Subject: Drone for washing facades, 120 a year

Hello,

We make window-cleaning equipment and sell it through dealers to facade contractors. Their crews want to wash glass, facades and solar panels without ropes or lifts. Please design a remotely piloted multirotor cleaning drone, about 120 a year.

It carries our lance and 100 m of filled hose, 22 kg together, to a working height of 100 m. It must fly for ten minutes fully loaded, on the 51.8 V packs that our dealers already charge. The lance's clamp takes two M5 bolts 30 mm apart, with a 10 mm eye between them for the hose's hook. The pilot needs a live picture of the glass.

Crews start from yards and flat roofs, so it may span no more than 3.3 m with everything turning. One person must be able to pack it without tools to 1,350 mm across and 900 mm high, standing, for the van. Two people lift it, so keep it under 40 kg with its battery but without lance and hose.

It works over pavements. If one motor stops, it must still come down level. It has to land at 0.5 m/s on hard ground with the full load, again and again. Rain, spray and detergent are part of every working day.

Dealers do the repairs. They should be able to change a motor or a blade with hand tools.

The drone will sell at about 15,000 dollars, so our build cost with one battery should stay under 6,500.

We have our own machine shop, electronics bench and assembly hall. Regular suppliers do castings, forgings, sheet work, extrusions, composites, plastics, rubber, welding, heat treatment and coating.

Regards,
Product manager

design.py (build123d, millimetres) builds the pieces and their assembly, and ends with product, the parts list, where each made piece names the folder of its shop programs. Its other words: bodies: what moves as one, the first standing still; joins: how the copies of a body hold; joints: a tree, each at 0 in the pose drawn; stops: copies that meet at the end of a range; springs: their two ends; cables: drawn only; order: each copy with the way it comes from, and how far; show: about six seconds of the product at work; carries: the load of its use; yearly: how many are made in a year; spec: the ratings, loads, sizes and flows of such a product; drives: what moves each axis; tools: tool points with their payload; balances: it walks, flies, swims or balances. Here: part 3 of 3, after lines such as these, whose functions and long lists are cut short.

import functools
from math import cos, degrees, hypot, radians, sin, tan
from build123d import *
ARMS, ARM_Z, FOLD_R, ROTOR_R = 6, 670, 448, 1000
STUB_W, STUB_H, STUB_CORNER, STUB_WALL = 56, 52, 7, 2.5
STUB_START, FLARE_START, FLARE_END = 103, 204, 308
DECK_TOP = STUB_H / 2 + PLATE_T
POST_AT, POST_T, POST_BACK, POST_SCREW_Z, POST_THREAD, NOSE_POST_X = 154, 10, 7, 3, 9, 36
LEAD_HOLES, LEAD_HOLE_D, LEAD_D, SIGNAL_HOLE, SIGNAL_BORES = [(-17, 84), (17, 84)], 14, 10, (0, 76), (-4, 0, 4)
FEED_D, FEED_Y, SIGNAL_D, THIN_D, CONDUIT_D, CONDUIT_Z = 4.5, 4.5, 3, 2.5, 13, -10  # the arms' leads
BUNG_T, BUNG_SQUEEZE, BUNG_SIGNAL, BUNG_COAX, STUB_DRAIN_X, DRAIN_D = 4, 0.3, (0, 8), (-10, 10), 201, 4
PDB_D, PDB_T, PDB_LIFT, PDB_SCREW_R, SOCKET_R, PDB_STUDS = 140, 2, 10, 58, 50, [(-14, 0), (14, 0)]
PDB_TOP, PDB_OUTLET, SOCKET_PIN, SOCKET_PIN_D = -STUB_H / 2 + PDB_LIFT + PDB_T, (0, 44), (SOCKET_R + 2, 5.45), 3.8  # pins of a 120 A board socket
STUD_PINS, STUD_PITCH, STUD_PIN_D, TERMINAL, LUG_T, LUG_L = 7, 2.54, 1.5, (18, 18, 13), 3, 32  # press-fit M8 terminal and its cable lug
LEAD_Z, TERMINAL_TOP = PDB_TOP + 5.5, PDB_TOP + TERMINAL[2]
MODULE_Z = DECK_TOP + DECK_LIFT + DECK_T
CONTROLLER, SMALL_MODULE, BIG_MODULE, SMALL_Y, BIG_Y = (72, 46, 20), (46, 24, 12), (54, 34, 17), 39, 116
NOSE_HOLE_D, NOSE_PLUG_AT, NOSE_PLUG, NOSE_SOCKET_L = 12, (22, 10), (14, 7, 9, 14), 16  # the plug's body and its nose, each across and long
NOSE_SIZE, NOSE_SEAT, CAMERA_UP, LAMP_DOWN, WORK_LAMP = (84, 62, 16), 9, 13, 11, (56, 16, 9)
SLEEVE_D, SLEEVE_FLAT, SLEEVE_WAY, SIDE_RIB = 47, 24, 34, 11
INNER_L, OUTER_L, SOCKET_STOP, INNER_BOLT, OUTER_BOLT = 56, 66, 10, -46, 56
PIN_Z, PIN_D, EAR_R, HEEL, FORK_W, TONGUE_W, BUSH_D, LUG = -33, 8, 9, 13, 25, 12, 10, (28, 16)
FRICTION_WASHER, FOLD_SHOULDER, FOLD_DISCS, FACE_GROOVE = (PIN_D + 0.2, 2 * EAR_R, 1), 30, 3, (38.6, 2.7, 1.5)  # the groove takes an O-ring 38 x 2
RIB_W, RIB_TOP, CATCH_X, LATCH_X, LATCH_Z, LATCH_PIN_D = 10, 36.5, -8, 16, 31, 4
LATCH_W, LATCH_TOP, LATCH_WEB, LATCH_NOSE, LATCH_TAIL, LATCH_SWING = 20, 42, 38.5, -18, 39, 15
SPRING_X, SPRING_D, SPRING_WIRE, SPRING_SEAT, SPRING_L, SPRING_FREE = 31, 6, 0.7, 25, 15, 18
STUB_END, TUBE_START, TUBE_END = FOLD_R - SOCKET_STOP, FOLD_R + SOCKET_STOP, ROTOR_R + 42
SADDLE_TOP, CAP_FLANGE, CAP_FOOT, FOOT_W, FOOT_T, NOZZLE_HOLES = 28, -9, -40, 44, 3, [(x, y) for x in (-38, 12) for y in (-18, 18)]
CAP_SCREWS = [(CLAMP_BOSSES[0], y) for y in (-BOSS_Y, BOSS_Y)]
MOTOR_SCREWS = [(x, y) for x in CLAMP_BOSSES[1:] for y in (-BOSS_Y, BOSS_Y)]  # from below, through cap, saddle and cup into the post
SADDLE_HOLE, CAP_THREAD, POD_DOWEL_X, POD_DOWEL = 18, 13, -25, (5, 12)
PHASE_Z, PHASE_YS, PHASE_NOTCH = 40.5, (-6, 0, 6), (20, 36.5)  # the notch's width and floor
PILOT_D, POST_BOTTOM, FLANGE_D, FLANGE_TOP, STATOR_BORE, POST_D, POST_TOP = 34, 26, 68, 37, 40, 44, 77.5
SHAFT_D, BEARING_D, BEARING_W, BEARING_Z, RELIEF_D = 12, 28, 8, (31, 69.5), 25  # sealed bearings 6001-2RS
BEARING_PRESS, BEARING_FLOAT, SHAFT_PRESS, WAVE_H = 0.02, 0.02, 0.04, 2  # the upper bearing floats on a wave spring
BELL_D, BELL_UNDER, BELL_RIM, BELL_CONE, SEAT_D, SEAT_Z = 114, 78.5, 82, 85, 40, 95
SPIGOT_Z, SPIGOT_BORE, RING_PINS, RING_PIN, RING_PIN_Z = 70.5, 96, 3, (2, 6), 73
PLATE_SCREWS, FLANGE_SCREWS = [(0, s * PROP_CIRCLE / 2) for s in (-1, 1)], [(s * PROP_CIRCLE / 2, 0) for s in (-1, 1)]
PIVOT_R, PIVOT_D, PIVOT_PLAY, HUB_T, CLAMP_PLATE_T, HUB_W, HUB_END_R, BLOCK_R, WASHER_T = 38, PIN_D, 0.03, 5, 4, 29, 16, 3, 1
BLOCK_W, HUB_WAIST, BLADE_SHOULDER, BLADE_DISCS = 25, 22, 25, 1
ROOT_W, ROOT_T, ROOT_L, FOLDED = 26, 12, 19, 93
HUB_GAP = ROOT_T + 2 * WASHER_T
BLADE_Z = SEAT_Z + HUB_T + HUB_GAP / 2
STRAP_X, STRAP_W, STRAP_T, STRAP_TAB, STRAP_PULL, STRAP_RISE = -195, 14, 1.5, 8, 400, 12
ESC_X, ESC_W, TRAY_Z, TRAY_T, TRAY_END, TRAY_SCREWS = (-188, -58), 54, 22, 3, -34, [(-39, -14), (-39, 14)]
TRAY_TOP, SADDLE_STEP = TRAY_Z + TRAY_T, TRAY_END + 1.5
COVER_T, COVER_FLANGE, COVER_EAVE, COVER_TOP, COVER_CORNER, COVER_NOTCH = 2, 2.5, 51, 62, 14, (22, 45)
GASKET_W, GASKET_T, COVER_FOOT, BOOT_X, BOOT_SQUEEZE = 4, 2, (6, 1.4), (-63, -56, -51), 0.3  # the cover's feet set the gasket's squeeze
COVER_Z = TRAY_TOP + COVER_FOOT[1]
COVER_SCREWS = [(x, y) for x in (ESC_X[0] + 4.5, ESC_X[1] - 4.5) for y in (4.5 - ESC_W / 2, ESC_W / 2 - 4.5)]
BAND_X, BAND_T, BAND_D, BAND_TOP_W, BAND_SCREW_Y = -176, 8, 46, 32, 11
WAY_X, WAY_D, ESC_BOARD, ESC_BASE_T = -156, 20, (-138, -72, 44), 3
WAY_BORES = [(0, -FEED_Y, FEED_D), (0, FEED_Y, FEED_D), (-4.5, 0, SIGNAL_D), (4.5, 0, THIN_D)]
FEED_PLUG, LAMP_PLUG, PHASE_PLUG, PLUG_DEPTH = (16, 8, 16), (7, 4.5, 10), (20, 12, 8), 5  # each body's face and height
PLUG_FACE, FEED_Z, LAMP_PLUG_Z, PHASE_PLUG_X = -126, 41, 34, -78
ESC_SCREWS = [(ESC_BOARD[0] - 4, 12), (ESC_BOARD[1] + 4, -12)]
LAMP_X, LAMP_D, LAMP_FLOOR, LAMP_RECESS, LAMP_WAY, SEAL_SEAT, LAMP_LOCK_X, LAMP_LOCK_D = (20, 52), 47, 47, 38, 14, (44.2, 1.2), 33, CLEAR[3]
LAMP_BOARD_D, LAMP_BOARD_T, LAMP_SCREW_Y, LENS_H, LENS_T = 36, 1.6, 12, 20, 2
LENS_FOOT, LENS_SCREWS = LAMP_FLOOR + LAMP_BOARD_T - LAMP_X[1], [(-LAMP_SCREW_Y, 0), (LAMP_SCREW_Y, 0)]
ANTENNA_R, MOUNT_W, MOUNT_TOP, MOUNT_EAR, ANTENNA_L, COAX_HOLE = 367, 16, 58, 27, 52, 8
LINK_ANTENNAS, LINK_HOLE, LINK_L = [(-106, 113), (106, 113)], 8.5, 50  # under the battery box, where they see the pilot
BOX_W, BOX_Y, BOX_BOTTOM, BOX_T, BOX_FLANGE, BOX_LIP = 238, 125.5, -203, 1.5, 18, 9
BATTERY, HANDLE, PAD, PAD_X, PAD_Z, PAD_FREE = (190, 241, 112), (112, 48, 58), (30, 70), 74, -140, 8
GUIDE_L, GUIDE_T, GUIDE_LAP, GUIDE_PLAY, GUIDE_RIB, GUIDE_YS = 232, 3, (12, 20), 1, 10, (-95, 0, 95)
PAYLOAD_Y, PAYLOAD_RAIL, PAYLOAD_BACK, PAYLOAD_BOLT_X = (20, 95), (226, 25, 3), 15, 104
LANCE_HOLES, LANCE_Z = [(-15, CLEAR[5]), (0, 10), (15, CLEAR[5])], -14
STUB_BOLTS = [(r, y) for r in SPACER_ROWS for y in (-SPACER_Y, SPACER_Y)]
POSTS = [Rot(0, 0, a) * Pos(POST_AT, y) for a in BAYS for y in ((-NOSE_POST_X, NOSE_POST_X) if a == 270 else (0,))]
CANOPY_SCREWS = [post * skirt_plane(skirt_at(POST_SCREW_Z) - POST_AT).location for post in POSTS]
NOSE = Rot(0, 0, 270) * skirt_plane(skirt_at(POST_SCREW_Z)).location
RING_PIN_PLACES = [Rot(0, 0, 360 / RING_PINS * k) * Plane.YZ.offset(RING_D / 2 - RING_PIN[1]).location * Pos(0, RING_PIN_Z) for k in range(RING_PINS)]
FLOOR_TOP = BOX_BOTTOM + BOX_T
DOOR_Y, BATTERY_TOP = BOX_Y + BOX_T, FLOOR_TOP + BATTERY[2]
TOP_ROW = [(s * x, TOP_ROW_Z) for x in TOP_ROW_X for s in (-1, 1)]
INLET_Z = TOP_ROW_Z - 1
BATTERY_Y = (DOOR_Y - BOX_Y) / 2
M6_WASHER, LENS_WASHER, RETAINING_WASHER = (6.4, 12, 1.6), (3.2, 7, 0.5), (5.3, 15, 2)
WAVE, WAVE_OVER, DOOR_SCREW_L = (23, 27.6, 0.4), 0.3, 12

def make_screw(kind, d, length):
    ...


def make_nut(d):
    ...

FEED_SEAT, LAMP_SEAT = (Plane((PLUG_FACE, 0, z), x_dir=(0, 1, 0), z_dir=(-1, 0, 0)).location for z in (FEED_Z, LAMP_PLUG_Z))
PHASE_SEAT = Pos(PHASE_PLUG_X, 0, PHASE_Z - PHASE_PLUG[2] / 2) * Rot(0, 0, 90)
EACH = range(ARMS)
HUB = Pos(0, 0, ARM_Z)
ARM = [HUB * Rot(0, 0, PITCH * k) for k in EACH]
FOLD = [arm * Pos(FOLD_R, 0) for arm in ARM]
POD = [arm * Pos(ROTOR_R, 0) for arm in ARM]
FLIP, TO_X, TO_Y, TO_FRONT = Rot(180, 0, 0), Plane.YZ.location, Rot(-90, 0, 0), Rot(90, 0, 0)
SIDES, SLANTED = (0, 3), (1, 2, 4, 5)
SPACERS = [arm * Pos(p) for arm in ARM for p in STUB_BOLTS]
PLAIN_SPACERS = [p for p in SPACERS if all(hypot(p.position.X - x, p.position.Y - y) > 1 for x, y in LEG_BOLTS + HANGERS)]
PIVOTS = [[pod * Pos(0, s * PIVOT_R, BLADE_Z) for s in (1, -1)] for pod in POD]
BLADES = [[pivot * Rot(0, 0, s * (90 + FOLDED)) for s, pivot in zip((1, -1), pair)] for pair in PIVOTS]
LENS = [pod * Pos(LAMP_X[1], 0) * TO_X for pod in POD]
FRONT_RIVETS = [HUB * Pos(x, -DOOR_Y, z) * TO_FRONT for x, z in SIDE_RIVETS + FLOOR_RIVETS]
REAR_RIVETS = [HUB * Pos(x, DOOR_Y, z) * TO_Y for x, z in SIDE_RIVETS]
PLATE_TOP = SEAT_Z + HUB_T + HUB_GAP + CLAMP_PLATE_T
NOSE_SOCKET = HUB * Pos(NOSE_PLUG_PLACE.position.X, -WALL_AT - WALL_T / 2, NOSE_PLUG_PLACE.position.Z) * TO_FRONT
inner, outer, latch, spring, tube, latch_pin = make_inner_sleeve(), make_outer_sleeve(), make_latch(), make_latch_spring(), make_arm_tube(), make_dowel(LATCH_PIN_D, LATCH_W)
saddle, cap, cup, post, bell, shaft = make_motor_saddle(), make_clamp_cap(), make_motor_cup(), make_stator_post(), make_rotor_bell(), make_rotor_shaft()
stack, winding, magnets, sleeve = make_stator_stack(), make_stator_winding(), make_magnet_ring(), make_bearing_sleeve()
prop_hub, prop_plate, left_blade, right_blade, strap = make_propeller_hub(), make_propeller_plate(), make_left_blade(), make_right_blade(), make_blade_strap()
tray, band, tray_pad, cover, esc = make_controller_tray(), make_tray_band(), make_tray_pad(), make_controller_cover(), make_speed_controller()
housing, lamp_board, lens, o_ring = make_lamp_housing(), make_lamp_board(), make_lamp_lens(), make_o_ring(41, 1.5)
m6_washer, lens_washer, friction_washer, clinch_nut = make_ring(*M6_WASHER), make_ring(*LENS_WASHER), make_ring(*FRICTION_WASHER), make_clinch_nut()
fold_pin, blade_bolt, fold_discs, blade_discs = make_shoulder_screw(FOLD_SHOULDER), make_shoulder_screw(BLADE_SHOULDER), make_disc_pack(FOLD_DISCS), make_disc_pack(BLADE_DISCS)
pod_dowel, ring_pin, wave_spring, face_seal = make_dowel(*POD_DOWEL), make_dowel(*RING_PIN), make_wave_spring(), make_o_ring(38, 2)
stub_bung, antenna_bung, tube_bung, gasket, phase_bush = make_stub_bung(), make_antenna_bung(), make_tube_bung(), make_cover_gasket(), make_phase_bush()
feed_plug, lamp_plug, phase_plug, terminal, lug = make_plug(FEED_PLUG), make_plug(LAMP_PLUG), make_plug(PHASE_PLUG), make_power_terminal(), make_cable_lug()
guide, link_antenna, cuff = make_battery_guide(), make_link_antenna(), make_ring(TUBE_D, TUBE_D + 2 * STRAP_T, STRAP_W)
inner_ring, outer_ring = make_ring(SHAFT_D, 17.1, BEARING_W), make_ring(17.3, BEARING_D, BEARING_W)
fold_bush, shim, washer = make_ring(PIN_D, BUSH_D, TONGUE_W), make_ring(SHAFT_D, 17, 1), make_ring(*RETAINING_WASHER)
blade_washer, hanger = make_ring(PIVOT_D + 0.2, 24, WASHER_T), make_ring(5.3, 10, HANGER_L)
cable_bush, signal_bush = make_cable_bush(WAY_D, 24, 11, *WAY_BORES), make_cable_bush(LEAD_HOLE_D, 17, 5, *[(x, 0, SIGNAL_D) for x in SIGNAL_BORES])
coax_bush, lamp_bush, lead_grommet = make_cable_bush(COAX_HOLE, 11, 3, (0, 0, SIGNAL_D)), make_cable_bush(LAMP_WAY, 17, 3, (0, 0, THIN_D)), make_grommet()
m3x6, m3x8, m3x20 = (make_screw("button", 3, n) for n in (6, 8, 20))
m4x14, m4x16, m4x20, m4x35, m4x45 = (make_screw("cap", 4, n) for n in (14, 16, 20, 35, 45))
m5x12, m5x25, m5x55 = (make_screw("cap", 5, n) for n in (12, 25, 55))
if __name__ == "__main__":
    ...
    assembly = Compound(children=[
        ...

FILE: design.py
        *[fold * Pos(LATCH_X, -LATCH_W / 2, LATCH_Z) * TO_Y * latch_pin for fold in FOLD],  # Latch pin
        *[fold * Pos(SPRING_X, 0, SPRING_SEAT) * spring for fold in FOLD],  # Latch spring
        *[arm * tube for arm in ARM],  # Arm tube
        *[fold * Pos(OUTER_BOLT, SLEEVE_FLAT) * TO_Y * m5x55 for fold in FOLD],  # Tube bolt
        *[fold * Pos(OUTER_BOLT, -SLEEVE_FLAT) * TO_FRONT * make_nut(5) for fold in FOLD],  # Tube nut
        *[fold * Pos(OUTER_BOLT, 0, SLEEVE_FLAT) * m3x6 for fold in FOLD],  # Outer sleeve screw
        *[pod * saddle for pod in POD],  # Motor saddle
        *[pod * Pos(POD_DOWEL_X, 0, SADDLE_TOP - 0.5 - POD_DOWEL[1]) * pod_dowel for pod in POD],  # Pod dowel
        *[pod * cap for pod in POD],  # Clamp cap
        *[pod * Pos(*p, CAP_FLANGE) * FLIP * m4x20 for pod in POD for p in CAP_SCREWS],  # Clamp screw
        *[pod * cup for pod in POD],  # Motor cup
        *[pod * Pos(BOOT_X[1], 0) * TO_X * phase_bush for pod in POD],  # Phase bush
        *[pod * post for pod in POD],  # Stator post
        *[pod * Pos(*p, CAP_FLANGE) * FLIP * m4x45 for pod in POD for p in MOTOR_SCREWS],  # Motor screw
        *[pod * stack for pod in POD],  # Stator stack
        *[pod * winding for pod in POD],  # Stator winding
        *[pod * magnets for pod in POD],  # Magnet ring
        *[pod * place * ring_pin for pod in POD for place in RING_PIN_PLACES],  # Ring pin
        *[pod * Pos(0, 0, BEARING_Z[1] - WAVE_H - WAVE_OVER / 2) * wave_spring for pod in POD],  # Bearing spring
        *[pod * Pos(0, 0, z) * outer_ring for pod in POD for z in BEARING_Z],  # Bearing outer ring
        *[pod * Pos(0, 0, z) * inner_ring for pod in POD for z in BEARING_Z],  # Bearing inner ring
        *[pod * Pos(0, 0, BEARING_Z[0] + BEARING_W) * sleeve for pod in POD],  # Bearing sleeve
        *[pod * Pos(0, 0, POST_TOP) * shim for pod in POD],  # Rotor shim
        *[pod * bell for pod in POD],  # Rotor bell
        *[pod * shaft for pod in POD],  # Rotor shaft
        *[pod * Pos(0, 0, BEARING_Z[0] - RETAINING_WASHER[2]) * washer for pod in POD],  # Retaining washer
        *[pod * Pos(0, 0, BEARING_Z[0] - RETAINING_WASHER[2]) * FLIP * make_screw("button", 5, 10) for pod in POD],  # Retaining screw
        *[pod * Pos(0, 0, SEAT_Z) * prop_hub for pod in POD],  # Propeller hub
        *[pod * Pos(0, 0, PLATE_TOP - CLAMP_PLATE_T) * prop_plate for pod in POD],  # Propeller plate
        *[pod * Pos(*p, PLATE_TOP) * m4x35 for pod in POD for p in PLATE_SCREWS],  # Propeller screw
        *[pod * Pos(*p, SEAT_Z + HUB_T) * m4x16 for pod in POD for p in FLANGE_SCREWS],  # Flange screw
        *[pivot * Pos(0, 0, SEAT_Z - BLADE_Z) * blade_bolt for pair in PIVOTS for pivot in pair],  # Blade bolt
        *[pivot * Pos(0, 0, PLATE_TOP - BLADE_Z) * blade_discs for pair in PIVOTS for pivot in pair],  # Blade spring
        *[pivot * Pos(0, 0, SEAT_Z - BLADE_Z) * FLIP * m6_washer for pair in PIVOTS for pivot in pair],  # Blade nut washer
        *[pivot * Pos(0, 0, SEAT_Z - BLADE_Z - M6_WASHER[2]) * FLIP * make_nut(6) for pair in PIVOTS for pivot in pair],  # Blade nut
        *[pivot * Pos(0, 0, -HUB_GAP / 2) * blade_washer for pair in PIVOTS for pivot in pair],  # Lower blade washer
        *[pivot * Pos(0, 0, ROOT_T / 2) * blade_washer for pair in PIVOTS for pivot in pair],  # Upper blade washer
        *[place * left_blade for pair in BLADES[::2] for place in pair],  # Left blade
        *[place * right_blade for pair in BLADES[1::2] for place in pair],  # Right blade
        *[POD[k] * Pos(STRAP_X, 0) * Rot(0, 0, 180 * k) * strap for k in EACH],  # Blade strap
        *[pod * Pos(STRAP_X - STRAP_W / 2, 0) * TO_X * cuff for pod in POD],  # Strap cuff
        *[pod * Pos(0, 0, TRAY_Z) * tray for pod in POD],  # Controller tray
        *[pod * Pos(BAND_X, 0) * TO_X * band for pod in POD],  # Tray band
        *[pod * Pos(BAND_X, 0, TRAY_Z) * FLIP * tray_pad for pod in POD],  # Tray pad
        *[pod * Pos(BAND_X, s * BAND_SCREW_Y, TRAY_TOP) * m3x6 for pod in POD for s in (-1, 1)],  # Band screw
        *[pod * Pos(*p, TRAY_TOP) * m3x8 for pod in POD for p in TRAY_SCREWS],  # Tray screw
        *[pod * Pos(WAY_X, 0, TRAY_TOP) * cable_bush for pod in POD],  # Cable bush
        *[pod * Pos(0, 0, TRAY_TOP) * esc for pod in POD],  # Speed controller
        *[pod * Pos(*p, TRAY_TOP + ESC_BASE_T) * m3x6 for pod in POD for p in ESC_SCREWS],  # Controller screw
        *[pod * FEED_SEAT * feed_plug for pod in POD],  # Feed plug
        *[pod * LAMP_SEAT * lamp_plug for pod in POD],  # Lamp plug
        *[pod * PHASE_SEAT * phase_plug for pod in POD],  # Phase plug
        *[pod * Pos(0, 0, TRAY_TOP) * gasket for pod in POD],  # Cover gasket
        *[pod * cover for pod in POD],  # Controller cover
        *[pod * Pos(*p, COVER_Z + COVER_FLANGE) * m3x8 for pod in POD for p in COVER_SCREWS],  # Cover screw
        *[pod * Pos(LAMP_X[0], 0) * TO_X * housing for pod in POD],  # Lamp housing

        *[pod * Pos(LAMP_LOCK_X, s * LAMP_D / 2) * Rot(-90 * s, 0, 0) * m3x6 for pod in POD for s in (-1, 1)],  # Lamp screw
        *[pod * Pos(LAMP_FLOOR, 0) * TO_X * lamp_board for pod in POD],  # Lamp board
        *[place * Pos(0, 0, -SEAL_SEAT[1] / 2) * o_ring for place in LENS],  # Lens seal
        *[place * lens for place in LENS],  # Lamp lens
        *[place * Pos(*p, LENS_FOOT + LENS_T) * lens_washer for place in LENS for p in LENS_SCREWS],  # Lens washer
        *[place * Pos(*p, LENS_FOOT + LENS_T + LENS_WASHER[2]) * m3x8 for place in LENS for p in LENS_SCREWS],  # Lens screw
        *[arm * Pos(TUBE_END, 0) * Rot(0, -90, 0) * lamp_bush for arm in ARM],  # Lamp bush
    ])


# ================= Product =================
ALU, SHEET, STAINLESS = "aluminium 6061-T6", "aluminium 5052-H32", "stainless steel 303"
ANODISED, PAINT, NYLON = "#17181a anodised aluminium", "#1c1d1f paint", "#202224 plastic"


def made(name, material, finish, **more):
    return {name: {"folder": name.lower().replace(" ", "_"), "material": material, "finish": finish, **more}}


def standard(size, *names, finish="stainless steel"):
    return {name: {"bought": size, "finish": finish} for name in names}


def unit(name, what, material, finish, grams, **more):
    return {name: {"bought": what, "material": material, "finish": finish, "grams": grams, **more}}


def bush(name, hole, bores, grams):
    return unit(name, f"flanged rubber sealing bush, slit, for a {hole} mm hole, gripping {bores}", "rubber", "black rubber", grams)


def thread(male, d, pitch, z0, z1):
    return {"male": male, "d": d, "pitch": pitch, "from": [0, 0, z0], "to": [0, 0, z1]}


MOTOR = "frameless brushless outrunner motor 9620, 36 slots, 42 poles, 100 KV, 52 V, 4.5 N m"
SHOULDER_SCREW, EPDM = "shoulder screw 8 x {}, M6, ISO 7379, hardened stainless", "rubber EPDM"
pieces = {
    **made("Lower plate", ALU, ANODISED), **made("Upper plate", ALU, ANODISED), **made("Side wall", ALU, ANODISED), **made("Hub post", ALU, ANODISED), **made("Hose eye", ALU, ANODISED),
    **made("Nose wall", ALU, ANODISED), **made("Stub bung", EPDM, "black rubber"), **made("Antenna bung", EPDM, "black rubber"), **made("Tube bung", EPDM, "black rubber"),
    **made("Arm stub", "aluminium A357", PAINT), **made("Antenna stub", "aluminium A357", PAINT), **made("Stub spacer", ALU, "aluminium"),
    **made("Power board", "FR4", "green"), **made("Controller deck", ALU, ANODISED), **made("Canopy", "ASA", NYLON), **made("Nose fitting", "PA12", NYLON),
    **made("Antenna mount", "PA12", NYLON), **made("Antenna cap", "PA12", NYLON),
    **made("Leg loop", ALU, PAINT), **made("Leg brace", ALU, PAINT), **made("Leg splice", "aluminium 7075-T6", "anodised aluminium"), **made("Leg saddle", ALU, ANODISED),
    **made("Hanger rail", SHEET, ANODISED), **made("Box shell", SHEET, ANODISED), **made("Box front", SHEET, ANODISED), **made("Door frame", SHEET, ANODISED),
    **made("Box door", SHEET, ANODISED), **made("Payload rail", ALU, ANODISED), **made("Battery guide", "PA12", NYLON), **made("Battery pad", "foam", "black foam"),
    **made("Inner sleeve", ALU, ANODISED), **made("Outer sleeve", ALU, ANODISED), **made("Latch", ALU, ANODISED), **made("Latch spring", "stainless steel 304", "stainless steel"),
    **made("Arm tube", ALU, PAINT), **made("Motor saddle", ALU, ANODISED), **made("Clamp cap", ALU, ANODISED), **made("Motor cup", ALU, ANODISED),
    **made("Stator post", ALU, "aluminium"), **made("Rotor bell", ALU, ANODISED), **made("Rotor shaft", STAINLESS, "stainless steel"), **made("Bearing sleeve", ALU, "aluminium"),
    **made("Propeller hub", ALU, ANODISED), **made("Propeller plate", ALU, ANODISED), **made("Left blade", "PPA-CF30", NYLON), **made("Right blade", "PPA-CF30", NYLON),
    **made("Controller tray", ALU, ANODISED), **made("Tray band", ALU, ANODISED), **made("Tray pad", EPDM, "black rubber"), **made("Controller cover", "PA6-GF30", NYLON),
    **made("Cover gasket", "foam", "black foam"), **made("Phase bush", EPDM, "black rubber"),
    **made("Lamp housing", ALU, ANODISED), **made("Lamp board", "FR4", "white"), **made("Lamp lens", "PC", "clear"),
    **standard("ISO4762 M5x12", "Upper stub screw", "Lower stub screw"), **standard("ISO4762 M5x25", "Hanger screw"), **standard("ISO4762 M5x55", "Stub bolt", "Tube bolt"),
    **standard("ISO4762 M4x14", "Mount screw"), **standard("ISO4762 M4x20", "Clamp screw"), **standard("ISO4762 M4x45", "Motor screw"),
    **standard("ISO4762 M4x35", "Propeller screw", finish="blackened stainless steel"), **standard("ISO4762 M4x16", "Flange screw"), **standard("ISO4762 M8x12", "Terminal screw"),
    **standard("ISO2338 4x20", "Catch pin", "Latch pin"), **standard("ISO2338 5x12", "Pod dowel"), **standard("ISO2338 2x6", "Ring pin"),
    **standard("ISO7380 M3x6", "Board screw", "Deck screw", "Band screw", "Controller screw", "Lamp screw", "Inner sleeve screw", "Outer sleeve screw"),
    **standard("ISO7380 M3x8", "Canopy screw", "Tray screw", "Cover screw", "Lens screw"),
    **standard("ISO7380 M3x20", "Nose screw"), **standard("ISO7380 M4x8", "Post screw", "Front screw", "Rear screw", "Guide screw"),
    **standard("ISO7380 M4x10", "Socket screw", "Eye screw"), **standard("ISO7380 M5x10", "Retaining screw"), **standard("ISO7380 M5x12", "Payload screw"), **standard("ISO7380 M5x45", "Leg bolt"),
    **standard("INSERT M4x6", "Mount insert", "Guide insert", finish="brass"), **standard("RIVET 3x3", "Rivet", finish="aluminium"),
    **standard("ISO7040 M5", "Stub nut", "Tube nut", "Payload nut"), **standard("ISO7040 M6", "Blade nut", "Fold nut"), **standard("ISO4035 M8", "Antenna nut", "Link nut"),
    **standard("CLINCH M4", "Rail nut", "Door nut"), **standard("ISO7089 M6", "Fold washer", "Blade nut washer"), **standard("NYLON M3", "Lens washer", finish="white plastic"),
    **standard("BEARING 6001", "Bearing inner ring", "Bearing outer ring", finish="steel"), **standard("ORING 41x1.5", "Lens seal", finish="black rubber"),
    **standard("ORING 38x2", "Fold seal", finish="black rubber"),
    **unit("Fold pin", SHOULDER_SCREW.format(FOLD_SHOULDER), "stainless steel", "stainless steel", 19, threads=[thread(True, 6, 1, 0, -11)]),
    **unit("Blade bolt", SHOULDER_SCREW.format(BLADE_SHOULDER), "stainless steel", "stainless steel", 17, threads=[thread(True, 6, 1, 0, -11)]),
    **unit("Fold spring", "6 disc springs DIN 2093 A16, stainless, three against three: free 6.1, fitted 5.6, 2900 N", "stainless spring steel", "stainless steel", 6.3),
    **unit("Blade spring", "2 disc springs DIN 2093 A16, stainless, rim to rim: free 2.5, fitted 2, 970 N", "stainless spring steel", "stainless steel", 2.1),
    **unit("Bearing spring", "wave washer for a 28 mm bearing, 23 x 27.6 x 0.4: free 3.3, 75 N at 2", "stainless spring steel", "stainless steel", 0.6, flexible=True),
    **unit("Friction washer", "friction washer 8.2 x 18 x 1, woven lining", "phenolic laminate", "black plastic", 0.3),
    **unit("Door screw", "knurled thumb screw DIN 464 M4 x 12, with nylon locking patch", STAINLESS, "stainless steel", 8.8, threads=[thread(True, 4, 0.7, 0, -DOOR_SCREW_L)]),
    **unit("Board standoff", "hexagon standoff M3 x 10, female-female, 5.5 across flats, brass", "brass", "brass", 1.8, threads=[thread(False, 3, 0.5, 0, 5), thread(False, 3, 0.5, 10, 5)]),
    **unit("Deck standoff", "hexagon standoff M3 x 15, female-female, 5.5 across flats, brass", "brass", "brass", 2.6, threads=[thread(False, 3, 0.5, 0, 7.5), thread(False, 3, 0.5, 15, 7.5)]),
    **unit("Hanger spacer", "aluminium round spacer M5 x 10, plain, outside 10", "aluminium", "aluminium", 1.5),
    **unit("Fold bush", "wrapped composite bush 8 x 10 x 12", "steel strip with sintered bronze and PTFE lining", "tin-plated steel", 2.5),
    **unit("Rotor shim", "shim ring 12 x 17 x 1, stainless", "stainless steel", "stainless steel", 0.9),
    **unit("Retaining washer", "heavy washer DIN 7349 M5, 15 x 2, stainless", "stainless steel", "stainless steel", 2.4),
    **unit("Lower blade washer", "PTFE thrust washer 8.2 x 24 x 1", "PTFE", "black plastic", 0.9), **unit("Upper blade washer", "PTFE thrust washer 8.2 x 24 x 1", "PTFE", "black plastic", 0.9),
    **bush("Cable bush", WAY_D, "four leads of 2.5 to 4.5", 4.2), **bush("Signal bush", LEAD_HOLE_D, "three leads of 3", 1.2), **bush("Coax bush", COAX_HOLE, "a lead of 3", 0.3),
    **bush("Lamp bush", LAMP_WAY, "a lead of 2.5", 0.9), **unit("Canopy seal", "self-adhesive closed-cell EPDM foam strip 5 x 6, 1.4 m", "foam", "black foam", 6),
    **unit("Lead grommet", "cable grommet, rubber, hole 14, bore 10, flange 18, panel 2.5", "rubber", "black rubber", 1.1, flexible=True),
    **unit("Blade strap", "elastic loop-faced webbing 14 x 380", "fabric", "#202224 fabric", 5, flexible=True),
    **unit("Strap cuff", "self-adhesive hook tape 14 x 130", "fabric", "#202224 fabric", 1, flexible=True),
    **unit("Stator stack", MOTOR, "laminated silicon steel", "steel", 410), **unit("Stator winding", MOTOR, "copper", "copper", 210),
    **unit("Magnet ring", MOTOR, "steel ring with neodymium magnets", "blackened steel", 290),
    **unit("Speed controller", "potted field-oriented speed controller, 14 cells, 80 A, 120 A peak, with 12 V lamp output", "circuit board on aluminium", "green", 95),
    **unit("Arm socket", "keyed board socket, 2 poles, 60 A, 120 A peak", "nylon and brass", "yellow plastic", 10),
    **unit("Arm plug", "keyed cable plug, 2 poles, 60 A, 120 A peak", "nylon and brass", "yellow plastic", 10),
    **unit("Feed plug", "keyed cable plug, 2 poles of 60 A, 120 A peak, and 2 signal pins", "nylon and brass", "yellow plastic", 5),
    **unit("Phase plug", "keyed right-angle cable plug, 3 poles, 60 A, 120 A peak", "nylon and brass", "yellow plastic", 6),
    **unit("Lamp plug", "keyed cable plug, 2 poles, 2 A", "nylon and brass", "white plastic", 0.5),
    **unit("Nose socket", "sealed panel socket M12 x 1, IP67, 5 poles, 2 A", "nylon and brass", "black plastic", 6, threads=[thread(True, 12, 1, 0, -8)]),
    **unit("Nose plug", "sealed blind-mate plug, IP67, 5 poles, 2 A", "nylon and brass", "black plastic", 3),
    **unit("Socket nut", "panel nut M12 x 1, 15 across flats, brass", "brass", "brass", 2, threads=[thread(False, 12, 1, 0, 3)]),
    **unit("Power terminal", "press-fit power terminal M8, 49 pins, 400 A, 600 A peak", "brass", "tin-plated brass", 33, threads=[thread(False, 8, 1.25, TERMINAL[2], 1.5)]),
    **unit("Cable lug", "crimp cable lug 25 mm2, M8, tinned copper", "copper", "tin-plated copper", 12),
    **unit("Battery socket", "potted anti-spark panel socket, 2 poles of 300 A, 600 A peak, and 4 signal pins", "nylon and brass", "black plastic", 45),
    **unit("Battery plug", "sealed anti-spark cable plug, 2 poles of 300 A, 600 A peak, and 4 signal pins", "nylon and brass", "black plastic", 50),
    **unit("Battery", "sealed lithium polymer pack 14S, 51.8 V, 28 Ah, 25 C, with handle, 600 A fuse, protection board, current sensor, thermistor and CAN link",
           "lithium polymer cells", "dark grey plastic", 10000),
    **unit("Flight controller", "flight controller with gyroscopes, accelerometers, barometer and 600 waypoints, 5 V 5 W", "aluminium case", "dark grey paint", 90),
    **unit("Radio receiver", "2.4 GHz control, telemetry and video receiver, 12 V 4 W", "plastic case", "black plastic", 25),
    **unit("Bus hub", "CAN bus and power hub module, 12 V 3 A", "circuit board in a plastic case", "black plastic", 20),
    **unit("Power module", "power module, 100 V in, 5 V 3 A and 12 V 3 A out", "aluminium case", "dark grey paint", 45),
    **unit("Positioning module", "dual-antenna RTK positioning receiver with compass, 12 V 2 W", "aluminium case", "dark grey paint", 50),
    **unit("Antenna", "helical GNSS antenna, M8 bulkhead", "plastic", "black plastic", 22, threads=[thread(True, 8, 1.25, 0, -12)]),
    **unit("Link antenna", "2.4 GHz stub antenna, M8 bulkhead", "plastic", "black plastic", 9, threads=[thread(True, 8, 1.25, 0, -8)]),
    **unit("Camera", "camera module 720p, 120 degrees, 12 V 1 W", "plastic and glass", "black plastic", 12),
    **unit("Work lamp", "LED bar lamp, 12 V 6 W", "aluminium and glass", "dark grey plastic", 20),
}

UP, DOWN, FRONT, BACK, LEFT, RIGHT = [0, 0, 1], [0, 0, -1], [0, -1, 0], [0, 1, 0], [-1, 0, 0], [1, 0, 0]


def copies(name, *numbers):
    return [f"{name}-{n}" for n in numbers]


def every(name, count):
    return copies(name, *range(1, count + 1))


def of(name, k, each=1):
    """The copies of a piece that belong to arm k."""
    return copies(name, *range(k * each + 1, (k + 1) * each + 1))


def one(name, k):
    return f"{name}-{k + 1}"


def stub_of(k, part="stub"):
    """The stub of arm k, or its bung."""
    plain = {"stub": "Arm stub", "bung": "Stub bung"}[part]
    return f"Antenna {part}-{SIDES.index(k) + 1}" if k in SIDES else f"{plain}-{SLANTED.index(k) + 1}"


def blades_of(k):
    return of("Right blade" if k % 2 else "Left blade", k // 2, 2)


def at(place, x=0, y=0, z=0):
    return [round(v, 3) for v in (place * Pos(x, y, z)).position]


def way(place, x=0, y=0, z=0):
    return [round(v, 6) for v in ((place * Pos(x, y, z)).position - place.position).normalized()]


def strap_way(k):
    """Inward along the arm, and rising."""
    return way(ARM[k] * Rot(0, STRAP_RISE, 0), -1)


def put(what, come_from=None, travel=0):
    step = {"put": [what] if isinstance(what, str) else what}
    return {**step, "from": come_from, "travel": travel} if come_from else step


def group(name, come_from, travel, *steps):
    """Built aside, then put in as one."""
    return [{"group": name, "steps": list(steps)}, put("@" + name, come_from, travel)]


# ---- What moves
ON_ARM = {"Outer sleeve": 1, "Fold bush": 1, "Latch pin": 1, "Latch spring": 1, "Arm tube": 1, "Tube bolt": 1, "Tube nut": 1, "Motor saddle": 1, "Clamp cap": 1, "Clamp screw": 2,
          "Motor cup": 1, "Stator post": 1, "Motor screw": 4, "Stator stack": 1, "Stator winding": 1, "Bearing outer ring": 2, "Controller tray": 1, "Tray band": 1, "Tray pad": 1,
          "Band screw": 2, "Tray screw": 2, "Cable bush": 1, "Phase bush": 1, "Speed controller": 1, "Controller cover": 1, "Cover screw": 4, "Lamp housing": 1, "Lamp screw": 2,
          "Controller screw": 2, "Lamp board": 1, "Lens seal": 1, "Lamp lens": 1, "Lens washer": 2, "Lens screw": 2, "Lamp bush": 1, "Fold seal": 1, "Tube bung": 1,
          "Outer sleeve screw": 1, "Pod dowel": 1, "Bearing spring": 1, "Feed plug": 1, "Lamp plug": 1, "Phase plug": 1, "Cover gasket": 1, "Strap cuff": 1}
ON_ROTOR = {"Rotor bell": 1, "Rotor shaft": 1, "Magnet ring": 1, "Bearing inner ring": 2, "Bearing sleeve": 1, "Rotor shim": 1, "Retaining washer": 1, "Retaining screw": 1,
            "Propeller hub": 1, "Propeller plate": 1, "Propeller screw": 2, "Flange screw": 2, "Blade bolt": 2, "Blade nut": 2, "Lower blade washer": 2, "Upper blade washer": 2,
            "Blade spring": 2, "Blade nut washer": 2, "Ring pin": RING_PINS}
bodies, joints, stops, springs, drives = {"frame": ["Lower plate-1"]}, [], [], [], []
for k in EACH:
    arm, fold, latch, rotor, strap = (f"{name} {k + 1}" for name in ("arm", "fold", "latch", "rotor", "strap"))
    bodies[arm] = [copy for name, each in ON_ARM.items() for copy in of(name, k, each)]
    bodies[rotor] = [copy for name, each in ON_ROTOR.items() for copy in of(name, k, each)]
    bodies[latch], bodies[strap] = of("Latch", k), of("Blade strap", k)
    across, sleeves = way(ARM[k], y=1), [one("Outer sleeve", k), one("Inner sleeve", k)]
    joints += [
        # The fold's disc springs press its friction washers for about 12 N m, the arm's own moment: an unlatched arm can't fall on its stop, and a folded one stays
        {"name": fold, "type": "hinge", "on": "frame", "moves": arm, "at": at(FOLD[k], z=PIN_Z), "axis": across, "range": [0, 90], "after": {latch: LATCH_SWING},
         "holds_by": [one("Latch", k), one("Catch pin", k)]},
        {"name": latch, "type": "hinge", "on": arm, "moves": latch, "at": at(FOLD[k], LATCH_X, 0, LATCH_Z), "axis": across, "range": [0, LATCH_SWING]},
        # The strap is peeled off its cuff and taken away over the blades' tips before flight
        {"name": strap, "type": "slide", "on": arm, "moves": strap, "at": at(POD[k], STRAP_X), "axis": strap_way(k), "range": [0, STRAP_PULL], "loose": True},
        {"name": rotor, "type": "hinge", "on": arm, "moves": rotor, "at": at(POD[k], z=BEARING_Z[1]), "axis": DOWN if k % 2 else UP, "after": {strap: STRAP_PULL}}]
    stops += [{"joint": fold, "at": 0, "between": sleeves}, {"joint": fold, "at": 90, "between": sleeves},
              *[{"joint": latch, "at": end, "between": [one("Latch", k), one("Outer sleeve", k)]} for end in (0, LATCH_SWING)]]
    springs.append({"copy": one("Latch spring", k), "from": [arm, at(FOLD[k], SPRING_X, 0, SPRING_SEAT)], "to": [latch, at(FOLD[k], SPRING_X, 0, SPRING_SEAT + SPRING_L)]})
    # With the full payload: 98 N a rotor at 2,260 rpm and 4.2 N m in hover, and 230 N at 3,480 rpm and 10 N m
    drives.append({"joint": rotor, "by": [one("Stator stack", k), one("Magnet ring", k)], "rated": 4.5, "peak": 10, "speed": 3500 * 6})
    for n, (blade, pivot, washer) in enumerate(zip(blades_of(k), PIVOTS[k], of("Upper blade washer", k, 2))):
        name = f"blade {k + 1}{'ab'[n]}"
        bodies[name] = [blade]
        # The nut locks on the bolt's shoulder, and the disc springs under its head set the washers' friction
        joints.append({"name": name, "type": "hinge", "on": rotor, "moves": name, "at": at(pivot), "axis": UP if n else DOWN, "range": [0, 2 * FOLDED],
                       "after": {strap: STRAP_PULL}, "holds_by": [washer, blade]})
        stops += [{"joint": name, "at": end, "between": [blade, one("Propeller hub", k)]} for end in (0, 2 * FOLDED)]

# ---- Joins. The braces are TIG welded to the leg loops with heat-treatable 4643 filler; each leg is then solution treated, quenched and aged to T6.
# Glue is epoxy, contact cement on rubber and foam, and sealant where the hub's walls and stubs meet its plates.
# A bead of the same sealant fills the corner between each wall and stub
# Screws in tapped holes take medium threadlocker, or a nylon patch on door, canopy and lenses. The lower bearings take retaining compound, and the speed controllers thermal paste.
joins = [["Leg brace-1", "Leg loop-1", "weld"], ["Leg brace-2", "Leg loop-2", "weld"],
         *[[f"{name}-1", "Nose fitting-1", "glue"] for name in ("Camera", "Work lamp", "Nose plug")],
         ["Battery plug-1", "Battery socket-1", "press"], ["Nose plug-1", "Nose socket-1", "press"], ["Signal bush-1", "Lower plate-1", "press"], ["Canopy seal-1", "Upper plate-1", "glue"],
         *[[side, f"{plate} plate-1", "glue"] for side in [*every("Side wall", ARMS - 1), "Nose wall-1", *map(stub_of, EACH)] for plate in ("Lower", "Upper")],
         *[[terminal, "Power board-1", "press"] for terminal in every("Power terminal", 2)],
         *[[f"{module}-1", "Controller deck-1", "glue"] for module in ("Flight controller", "Radio receiver", "Bus hub")],
         *[[f"{module}-1", "Upper plate-1", "glue"] for module in ("Power module", "Positioning module")],
         *[[pad, panel, "glue"] for pad, panel in zip(every("Battery pad", 4), ["Box front-1", "Box door-1"] * 2)],
         *[[nut, one("Hanger rail", n), "press"] for n in range(2) for nut in of("Rail nut", n, len(TOP_ROW))],
         *[[nut, "Box shell-1", "press"] for nut in every("Door nut", 2)],
         *[[insert, one("Battery guide", n), "press"] for n in range(2) for insert in of("Guide insert", n, len(GUIDE_YS))],
         *[[one("Coax bush", n), stub_of(k), "press"] for n, k in enumerate(SIDES)],
         *[[insert, one("Antenna cap", n), "press"] for n in range(len(SIDES)) for insert in of("Mount insert", n, 2)]]
for k in EACH:
    joins += [[spacer, stub_of(k), "glue"] for spacer in of("Stub spacer", k, len(STUB_BOLTS))]
    joins += [[one("Inner sleeve", k), stub_of(k), "glue"], [stub_of(k, "bung"), stub_of(k), "glue"], [one("Arm socket", k), "Power board-1", "solder"],
              [of("Bearing outer ring", k, 2)[0], one("Stator post", k), "press"]]
    joins += [[pin, one("Rotor bell", k), "press"] for pin in of("Ring pin", k, RING_PINS)]
    joins += [[one(f"{name} plug", k), one("Speed controller", k), "press"] for name in ("Feed", "Lamp", "Phase")]
    joins += [[one(a, k), one(b, k), how] for a, b, how in (
        ("Arm plug", "Arm socket", "press"), ("Catch pin", "Inner sleeve", "press"), ("Latch pin", "Outer sleeve", "press"), ("Fold bush", "Outer sleeve", "press"),
        ("Fold seal", "Outer sleeve", "glue"), ("Tube bung", "Outer sleeve", "glue"), ("Pod dowel", "Motor saddle", "press"), ("Cover gasket", "Controller tray", "glue"),
        ("Arm tube", "Outer sleeve", "glue"), ("Motor saddle", "Arm tube", "clamp"), ("Clamp cap", "Arm tube", "clamp"), ("Stator stack", "Stator post", "glue"),
        ("Magnet ring", "Rotor bell", "glue"), ("Rotor shaft", "Rotor bell", "press"), ("Tray pad", "Controller tray", "glue"),
        ("Cable bush", "Controller tray", "press"), ("Lamp bush", "Lamp housing", "press"), ("Strap cuff", "Arm tube", "glue"), ("Retaining screw", "Rotor shaft", "glue"))]


# ---- Order of assembly
def stub_steps(k):
    out, left, right = way(ARM[k], 1), way(ARM[k], y=1), way(ARM[k], y=-1)
    return group(f"stub {k + 1}", UP, 30, put(stub_of(k)), put(of("Stub spacer", k, len(STUB_BOLTS)), UP, 60), put(of("Inner sleeve", k), out, 55),
                 put(of("Stub bolt", k), left, 60), put(of("Stub nut", k), right, 12), put(of("Inner sleeve screw", k), UP, 10), put(of("Catch pin", k), left, 25),
                 put(stub_of(k, "bung"), way(ARM[k], -1), 10))


def saddle_steps(k):
    tray = group(f"tray {k + 1}", UP, 40, put(of("Controller tray", k)), put(of("Tray pad", k), DOWN, 10), put(of("Tray band", k), DOWN, 10), put(of("Band screw", k, 2), UP, 10))
    return [*group(f"saddle {k + 1}", way(ARM[k], 1), 240, put(of("Motor saddle", k)), *tray, put(of("Tray screw", k, 2), UP, 12)),
            put(of("Pod dowel", k), UP, 15), put(of("Clamp cap", k), DOWN, 30), put(of("Clamp screw", k, 2), DOWN, 25)]


def motor_steps(k):
    """The motor is built on the bench, and comes off the arm with its plug and bush by four screws. Its bell is balanced to G 2.5 with putty before it goes in."""
    lower, upper = ([f"Bearing {ring} ring-{2 * k + n}" for ring in ("outer", "inner")] for n in (1, 2))
    pins = [put(pin, way(POD[k] * place, z=1), 8) for pin, place in zip(of("Ring pin", k, RING_PINS), RING_PIN_PLACES)]
    bell = group(f"bell {k + 1}", UP, 55, put(of("Rotor bell", k)), put(of("Rotor shaft", k), UP, 65), put(of("Magnet ring", k), DOWN, 50), *pins)
    return [put(of("Motor cup", k), UP, 20), put(of("Phase bush", k), UP, 25),
            *group(f"motor {k + 1}", UP, 30, put(of("Stator post", k)), put(lower, DOWN, 20), put(of("Bearing sleeve", k), UP, 45), put(of("Bearing spring", k), UP, 15),
                   put(upper, UP, 15), put(of("Stator stack", k) + of("Stator winding", k), UP, 45), put(of("Rotor shim", k), UP, 10), *bell,
                   put(of("Retaining washer", k), DOWN, 10), put(of("Retaining screw", k), DOWN, 20)),
            put(of("Motor screw", k, 4), DOWN, 50), put(of("Phase plug", k), UP, 10)]


def controller_steps(k):
    """The feed plug and the lamp's plug pass the tube and the tray's hole, and the slit bush closes round their leads."""
    return [put(of("Cable bush", k), UP, 15), put(of("Cover gasket", k), UP, 10), put(of("Speed controller", k), UP, 30), put(of("Controller screw", k, 2), UP, 25),
            put(of("Lamp plug", k), way(ARM[k], -1), 8), put(of("Feed plug", k), way(ARM[k], -1), 8)]


def arm_steps(k):
    out, left, right = way(ARM[k], 1), way(ARM[k], y=1), way(ARM[k], y=-1)
    lamp = group(f"lamp {k + 1}", out, 30, put(of("Lamp housing", k)), put(of("Lamp bush", k), way(ARM[k], -1), 30), put(of("Lamp board", k), out, 15),
                 put(of("Lens seal", k), out, 10), put(of("Lamp lens", k), out, 15), put(of("Lens washer", k, 2), out, 25), put(of("Lens screw", k, 2), out, 32))
    lamp_screws = of("Lamp screw", k, 2)
    return [*group(f"outer arm {k + 1}", out, 30, put(of("Outer sleeve", k)), put(of("Fold bush", k), left, 20), put(of("Arm tube", k), out, 65),
                   put(of("Tube bolt", k), left, 60), put(of("Tube nut", k), right, 12), put(of("Outer sleeve screw", k), UP, 10),
                   put(of("Tube bung", k), way(ARM[k], -1), 15), put(of("Fold seal", k), way(ARM[k], -1), 5), *saddle_steps(k), *controller_steps(k), *motor_steps(k),
                   put(of("Controller cover", k), UP, 70), put(of("Cover screw", k, 4), UP, 10), *lamp, put(lamp_screws[0], right, 10), put(lamp_screws[1], left, 10)),
            put(of("Friction washer", k, 2), DOWN, 25), *group(f"fold pin {k + 1}", left, 45, put(of("Fold pin", k)), put(of("Fold spring", k), right, 45)),
            put(of("Fold washer", k), right, 15), put(of("Fold nut", k), right, 15),
            put(of("Latch spring", k), UP, 15), put(of("Latch", k), UP, 25), put(of("Latch pin", k), left, 25)]


def propeller_steps(k):
    """Hub and plate are balanced bare, on a mandrel in the pilot bore. The blades are weighed, paired and balanced on a master hub, by sanding the heavier one's underside, so any pair keeps any propeller to G 6.3."""
    first, second = blades_of(k)[::1 if k % 2 else -1]
    return [*group(f"propeller {k + 1}", UP, 30, put(of("Propeller hub", k)), put(of("Lower blade washer", k, 2), UP, 20), put(first, UP, 30), put(second, UP, 30),
                   put(of("Upper blade washer", k, 2), UP, 10), put(of("Propeller plate", k), UP, 10), put(of("Blade spring", k, 2), UP, 10), put(of("Blade bolt", k, 2), UP, 40),
                   put(of("Blade nut washer", k, 2), DOWN, 15), put(of("Blade nut", k, 2), DOWN, 12)),
            put(of("Flange screw", k, 2), UP, 35), put(of("Propeller screw", k, 2), UP, 40)]


def mast_steps(n):
    return [put(of("Coax bush", n), UP, 8), *group(f"mast {n + 1}", UP, 30, put(of("Antenna mount", n)), put(of("Antenna", n), UP, 15), put(of("Antenna nut", n), DOWN, 60)),
            *group(f"mast cap {n + 1}", DOWN, 30, put(of("Antenna cap", n)), put(of("Mount insert", n, 2), DOWN, 10)), put(of("Mount screw", n, 2), UP, 25)]


def rail_steps(n, inward):
    return group(f"rail {n + 1}", DOWN, 15, put(of("Hanger rail", n)), put(of("Rail nut", n, len(TOP_ROW)), inward, 5))


def guide_steps(n, outward):
    return [*group(f"guide {n + 1}", UP, 75, put(of("Battery guide", n)), put(of("Guide insert", n, len(GUIDE_YS)), outward, 10)), put(of("Guide screw", n, len(GUIDE_YS)), outward, 12)]


def rivets(before, places):
    return [one("Rivet", before + n) for n in range(len(places))]


SKIRT_SCREWS = [place for place in CANOPY_SCREWS if place.position.Y > -POST_AT]
AHEAD, BEHIND, DOOR_SWING = way(NOSE, z=1), way(NOSE, z=-1), 8
order = [
    put("Lower plate-1"), put(every("Hose eye", 2), DOWN, 10), put(every("Eye screw", 4), UP, 15), put(every("Lead grommet", 2), UP, 10), put("Signal bush-1", UP, 10),
    put(every("Board standoff", 4), UP, 10), put(copies("Board screw", 1, 2, 3, 4), DOWN, 10),
    *group("power", UP, 10, put("Power board-1"), put(every("Power terminal", 2), UP, 10), put(every("Arm socket", ARMS), UP, 10)), put(copies("Board screw", 5, 6, 7, 8), UP, 10),
    put(every("Cable lug", 2), UP, 10), put(every("Terminal screw", 2), UP, 15),
    *[step for k in EACH for step in stub_steps(k)], put(every("Lower stub screw", len(PLAIN_SPACERS)), DOWN, 15), *[put(of("Arm plug", k), way(ARM[k], 1), 12) for k in EACH],
    put(every("Hub post", len(POSTS)), UP, 60), put(every("Post screw", len(POSTS)), DOWN, 12), put(every("Side wall", ARMS - 1), UP, 60),
    *group("nose wall", UP, 60, put("Nose wall-1"), put("Nose socket-1", FRONT, 12), put("Socket nut-1", BACK, 10)),
    *group("top", UP, 20, put("Upper plate-1"), put(every("Deck standoff", 4), UP, 10), put(copies("Deck screw", 1, 2, 3, 4), DOWN, 10)),
    put(every("Upper stub screw", len(SPACERS)), UP, 15), put(of("Post screw", 1, len(POSTS)), UP, 12), put("Canopy seal-1", UP, 10),
    put("Controller deck-1", UP, 10), put(copies("Deck screw", 5, 6, 7, 8), UP, 10),
    put([f"{module}-1" for module in ("Flight controller", "Radio receiver", "Bus hub", "Power module", "Positioning module")], UP, 30),
    put(every("Hanger spacer", 4), DOWN, 15), *rail_steps(0, BACK), *rail_steps(1, FRONT), put(every("Hanger screw", 4), DOWN, 45), put(every("Leg saddle", 4), DOWN, 60),
    *group("legs", DOWN, 60, put("Leg loop-1"), put("Leg brace-1", LEFT, 40), put(every("Leg splice", 2), LEFT, 120),
           *group("left leg", LEFT, 120, put("Leg loop-2"), put("Leg brace-2", RIGHT, 40))),
    put(every("Leg bolt", 4), DOWN, 50),
    *group("box", DOWN, 60, put("Box shell-1"), put(every("Door nut", 2), FRONT, 5), put(every("Payload rail", 2), DOWN, 10), put(every("Payload screw", 4), UP, 15), put(every("Payload nut", 4), DOWN, 12),
           put(every("Link antenna", 2), DOWN, 12), put(every("Link nut", 2), UP, 10), *guide_steps(0, RIGHT), *guide_steps(1, LEFT),
           put("Box front-1", FRONT, 10), put(rivets(0, FRONT_RIVETS), FRONT, 12),
           put(copies("Battery pad", 1, 3), BACK, 30), put("Door frame-1", BACK, 20), put(rivets(len(FRONT_RIVETS), REAR_RIVETS), BACK, 12)),
    put(every("Front screw", len(TOP_ROW)), FRONT, 12), put(every("Rear screw", 4), BACK, 12), put("Battery socket-1", BACK, 20), put(every("Socket screw", 2), BACK, 15),
    *[step for n in range(len(SIDES)) for step in mast_steps(n)],
    *[step for k in EACH for step in arm_steps(k)],
    *[step for k in EACH for step in propeller_steps(k)],
    put("Canopy-1", UP, 120), *[put(one("Canopy screw", n), way(place, z=1), 12) for n, place in enumerate(SKIRT_SCREWS)],
    *group("nose", FRONT, 20, put("Nose fitting-1"), put("Camera-1", BEHIND, 20), put("Work lamp-1", BEHIND, 20), put("Nose plug-1", BACK, 15)), put(every("Nose screw", 2), AHEAD, 30),
    put("Battery-1", BACK, 260),
    {"group": "door", "steps": [put("Box door-1"), put(copies("Battery pad", 2, 4), FRONT, 15)]}, {**put("@door", way(Rot(-DOOR_SWING, 0, 0), z=1), 8), "turn": {"at": at(HUB, 0, DOOR_Y + BOX_T, FLOOR_TOP), "axis": [-1, 0, 0], "angle": DOOR_SWING}},
    put(every("Door screw", 2), BACK, 15), put("Battery plug-1", BACK, 20), {"put": every("Strap cuff", ARMS), "in_place": "wound"},
    *[put(of("Blade strap", k), strap_way(k), STRAP_PULL) for k in EACH]]


# ---- Cables
# Main rail: the battery, 51.8 V (58.8 V full), with its 600 A fuse; 135 A in hover, and 565 A for seconds, sagging to 45 V. A diode on the power board clamps it under 100 V.
#   Two 25 mm2 leads run to the anti-spark plug, which is the isolator, and from its socket to the lugs on the power board's terminals.
#   Six arm sockets, each behind its own 100 A fuse, 23 A in hover and 94 A peak: two 12 AWG silicone leads to each speed controller's feed plug,
#   and three more from its phase plug to the stator. No brakes and no encoders.
#   Fused outlet, 5 A: the power module.
# 5 V rail, 3 A, from the power module: the flight controller.
# 12 V rail, 3 A, from the power module through the bus hub: radio receiver, positioning module and, by the nose's socket and plug, camera and work lamp.
# 12 V, 0.3 A, from each speed controller's lamp plug: its lamp board.
# Each cable on the 5 V and 12 V rails, and the one to the power module, holds both poles and any data lines; it is drawn as one sheath
# Signals: a shielded pair from the flight controller to each feed plug; a CAN lead through the battery's plug, by which the pack reports current, charge, cells and heat;
#   a coaxial cable from each mast to the positioning module, and from each link antenna to the radio receiver. The pilot stops the rotors by radio.
# The flight controller lands at 0.5 m/s; the legs stay elastic to twice that. On the ground without a radio link it stops the rotors itself.
RED, BLACK, GREY = "red rubber", "black rubber", "grey rubber"
OUT, IN, RISE, FALL, FORE, AFT = (1, 0, 0), (-1, 0, 0), (0, 0, 1), (0, 0, -1), (0, -1, 0), (0, 1, 0)
LOW, HIGH, BIG = MODULE_Z + SMALL_MODULE[2], MODULE_Z + CONTROLLER[2], DECK_TOP + BIG_MODULE[2]  # the modules' tops
MOTOR_PORTS = [(22, -18.5), (22, 18.5), (-22, 18.5), (-22, -18.5), (-11, -18.5), (11, -18.5)]
SLACK_X, SLACK_RUN, SLACK_ZS, CONDUIT_X, LEAD_BEND = STUB_START + BUNG_T + 3, 40, (15, -15, 15), (-120, 90), 3 * LEAD_D


def run(body, place, *points):
    return [[body, at(place, *point), way(place, *heading)] for point, heading in points]


def cable(d, finish, *runs):
    return {"d": d, "finish": finish, "through": sum(runs, [])}


def across_the_fold(k, y, z):
    """Under both cross bolts. The conduit is fast in the tube's bung and slides in the stub, so it is pushed back as the arm is raised."""
    return run("frame", FOLD[k], ((CONDUIT_X[0], y, z), OUT), ((INNER_BOLT, y, z), OUT)) + run(f"arm {k + 1}", FOLD[k], ((SOCKET_STOP, y, z), OUT), ((CONDUIT_X[1], y, z), OUT))


def down_the_arm(k, bung, packed, bore):
    """From the stub's bung in waves, which hold 44 mm of slack for the 38 that the fold takes, then through the conduit and up through the tray to the feed plug."""
    (y, z), (x, _, _), low = bung, bore, CONDUIT_Z + packed[1]
    waves = [((SLACK_X + SLACK_RUN * n, y, height), OUT) for n, height in enumerate((z, *SLACK_ZS, low))]
    return (run("frame", ARM[k], ((STUB_START, y, z), OUT), *waves) + across_the_fold(k, packed[0], low)
            + run(f"arm {k + 1}", POD[k], ((WAY_X + x - 26, y, low), OUT), ((WAY_X + x, y, 14), RISE), ((WAY_X + x, y, TRAY_TOP + 1.5), RISE), ((PLUG_FACE - FEED_PLUG[2], y, FEED_Z), OUT)))


cables = []
for k in EACH:
    arm, lamp_x = f"arm {k + 1}", WAY_X + WAY_BORES[3][0]
    for s, bore, colour in zip((-1, 1), WAY_BORES, (RED, BLACK)):
        cables.append(cable(FEED_D, colour, run("frame", ARM[k], ((SOCKET_R + 40, s * FEED_Y, LEAD_Z), OUT)), down_the_arm(k, (s * FEED_Y, LEAD_Z), (s * 2.3, 1.2), bore)))
    cables.append(cable(SIGNAL_D, GREY, run("frame", HUB, ((*MOTOR_PORTS[k], HIGH), RISE)),
                        run("frame", ARM[k], ((50, 0, HIGH + 13), OUT), ((78, 0, MODULE_Z + 5), FALL)), down_the_arm(k, BUNG_SIGNAL, (0, -2.3), WAY_BORES[2])))
    cables.append(cable(CONDUIT_D, "black plastic", across_the_fold(k, 0, CONDUIT_Z)))  # corrugated nylon conduit round the three
    cables.append(cable(THIN_D, BLACK, run(arm, POD[k], ((PLUG_FACE - LAMP_PLUG[2], 0, LAMP_PLUG_Z), IN), ((lamp_x, 0, TRAY_TOP + 1.5), FALL), ((lamp_x, 0, 14), FALL),
                                           ((lamp_x + 16, 0, 0), OUT), ((LAMP_FLOOR, 0, 0), OUT))))
    for y in PHASE_YS:
        cables.append(cable(FEED_D, BLACK, run(arm, POD[k], ((PHASE_PLUG_X + PHASE_PLUG[1] / 2, y, PHASE_Z), OUT), ((-39, y, PHASE_Z), OUT))))
for k, s in zip(SIDES, (1, -1)):
    y, z = s * BUNG_COAX[0], BUNG_COAX[1]
    cables.append(cable(SIGNAL_D, BLACK, run("frame", ARM[k], ((ANTENNA_R, 0, MOUNT_TOP - 12), FALL), ((ANTENNA_R, 0, 17), FALL), ((ANTENNA_R - 14, 0, 3), IN),
                                             ((FLARE_END - 20, y, z), IN), ((STUB_START, y, z), IN)),
                        run("frame", HUB, ((s * 76, -10, DECK_TOP + 4), RISE), ((s * 66, -30, 62), (-s * 0.5, -1, 0.6)), ((s * 34, -84, 74), (-s * 0.7, -1, 0)), ((s * 11, 12.5 - BIG_Y, BIG), FALL))))


def battery_lead(d, colour, x):
    return cable(d, colour, run("frame", HUB, ((x, BATTERY_Y + BATTERY[1] / 2, INLET_Z - 2 * LEAD_BEND), AFT), ((x, DOOR_Y + 24, INLET_Z - 2 * LEAD_BEND), AFT),
                                ((x, DOOR_Y + 24 + LEAD_BEND, INLET_Z - LEAD_BEND), RISE), ((x, DOOR_Y + 24, INLET_Z), FORE)))


def up_the_hub(x):
    """Through the signal bush and the upper plate's opening."""
    return [((x, SIGNAL_HOLE[1], z), RISE) for z in (-DECK_TOP - 4, DECK_TOP)]


for s, (x, y), (stud_x, stud_y), colour in zip((-1, 1), LEAD_HOLES, PDB_STUDS, (RED, BLACK)):
    barrel = TERMINAL_TOP + LEAD_D / 2 + 0.5
    cables += [battery_lead(LEAD_D, colour, s * 8),
               cable(LEAD_D, colour, run("frame", HUB, ((s * 8, DOOR_Y - 14, INLET_Z), FORE), ((x, y, -DECK_TOP - 3), RISE), ((x, y, -STUB_H / 2), RISE),
                                         ((x, y - LEAD_BEND, barrel), FORE), ((stud_x, stud_y + LUG_L, barrel), FORE)))]
cables += [battery_lead(SIGNAL_D, GREY, 0),
           cable(SIGNAL_D, GREY, run("frame", HUB, ((0, DOOR_Y - 14, INLET_Z), FORE), *up_the_hub(0), ((0, 72, HIGH), RISE), ((6, 44, HIGH + 13), FORE), ((11, 18.5, HIGH), FALL)))]
for s, (x, y), bore in zip((-1, 1), LINK_ANTENNAS, SIGNAL_BORES[::2]):
    cables.append(cable(SIGNAL_D, BLACK, run("frame", HUB, ((x, y, BOX_BOTTOM + 8), RISE), ((x, y - 6, BATTERY_TOP), RISE), ((x / 2, SIGNAL_HOLE[1], INLET_Z + 6), (-s, 0, 0)), *up_the_hub(bore),
                                             ((s * 11, SIGNAL_HOLE[1], LOW), RISE), ((s * 11, 61, LOW + 15), FORE), ((s * 11, SMALL_Y + 7.5, LOW), FALL))))

for d, start, crest, end in (
        (4, (*PDB_OUTLET, PDB_TOP), (-20, 84, BIG + 24), (0, BIG_Y - 12.5, BIG)),  # power board to power module
        (3, (-11, BIG_Y - 12.5, BIG), (-11, 60, HIGH + 14), (-11, 18.5, HIGH)),  # 5 V to the flight controller
        (3, (11, BIG_Y + 12.5, BIG), (30, 40, HIGH + 17), (11, -SMALL_Y + 7.5, LOW)),  # 12 V to the bus hub
        (3, (0, -SMALL_Y + 7.5, LOW), (0, 6, HIGH + 18), (0, SMALL_Y + 7.5, LOW)),  # bus hub to receiver
        (3, (0, -SMALL_Y - 7.5, LOW), (0, -32, HIGH + 14), (0, -18.5, HIGH)),  # bus hub to flight controller
        (3, (-11, -SMALL_Y - 7.5, LOW), (-5, -76, HIGH + 10), (0, 12.5 - BIG_Y, BIG))):  # bus hub to positioning module
    lead_in = [((0, 47, 8), (0, 1, 3)), ((-22, 64, MODULE_Z - 4), RISE)] if start[2] == PDB_TOP else []
    cables.append(cable(d, BLACK, run("frame", HUB, (start, RISE), *lead_in, (crest, (end[0] - start[0], end[1] - start[1], 0)), (end, FALL))))
(x, y), plug_r = NOSE_PLUG_AT, NOSE_PLUG[0] / 2
cables += [cable(THIN_D, BLACK, run("frame", HUB * NOSE, ((11, y, 4.5), OUT), ((x - plug_r, y, 4.5), OUT))),  # camera to the nose's plug
           cable(THIN_D, BLACK, run("frame", HUB * NOSE, ((x, WORK_LAMP[1] / 2 - LAMP_DOWN, 4.5), AFT), ((x, y - plug_r, 4.5), AFT))),  # work lamp to the nose's plug
           cable(SIGNAL_D, BLACK, run("frame", NOSE_SOCKET, ((0, 0, -8), FALL)),
                 run("frame", HUB, ((18, -94, 13), AFT), ((16, -76, DECK_TOP + 4), RISE), ((14, -62, LOW + 16), AFT), ((11, -SMALL_Y - 7.5, LOW), FALL)))]


def all_six(joint, to, seconds):
    return {"move": {f"{joint} {k + 1}": to for k in EACH}, "seconds": seconds}


product = {
    "name": "Hexacopter window cleaning drone", "yearly": 120, "pieces": pieces, "bodies": bodies, "joins": joins, "joints": joints, "stops": stops,
    "springs": springs, "drives": drives, "cables": cables, "order": order, "balances": True,
    "tools": [{"on": "Payload rail-1", "at": at(HUB, 0, PAYLOAD_Y[0] - PAYLOAD_BACK, BOX_BOTTOM + LANCE_Z), "payload_kg": 22}],
    "carries": [{"on": every("Payload rail", 2), "newtons": 216}],  # lance, 100 m of hose and its water, which are fitted on site
    "show": [all_six("latch", LATCH_SWING, 0.2), all_six("fold", 90, 0.9), all_six("fold", 0, 0.9), all_six("latch", 0, 0.2), all_six("strap", STRAP_PULL, 0.5),
             {"move": {f"blade {k + 1}{n}": FOLDED for k in EACH for n in "ab"}, "seconds": 1}, {"light": True, "seconds": 0.3}, {**all_six("rotor", 1440, 3), "steady": True}],
    "spec": {"grams": 35000, "volts": 51.8, "watts": 7000, "run_hours": 0.17},
}
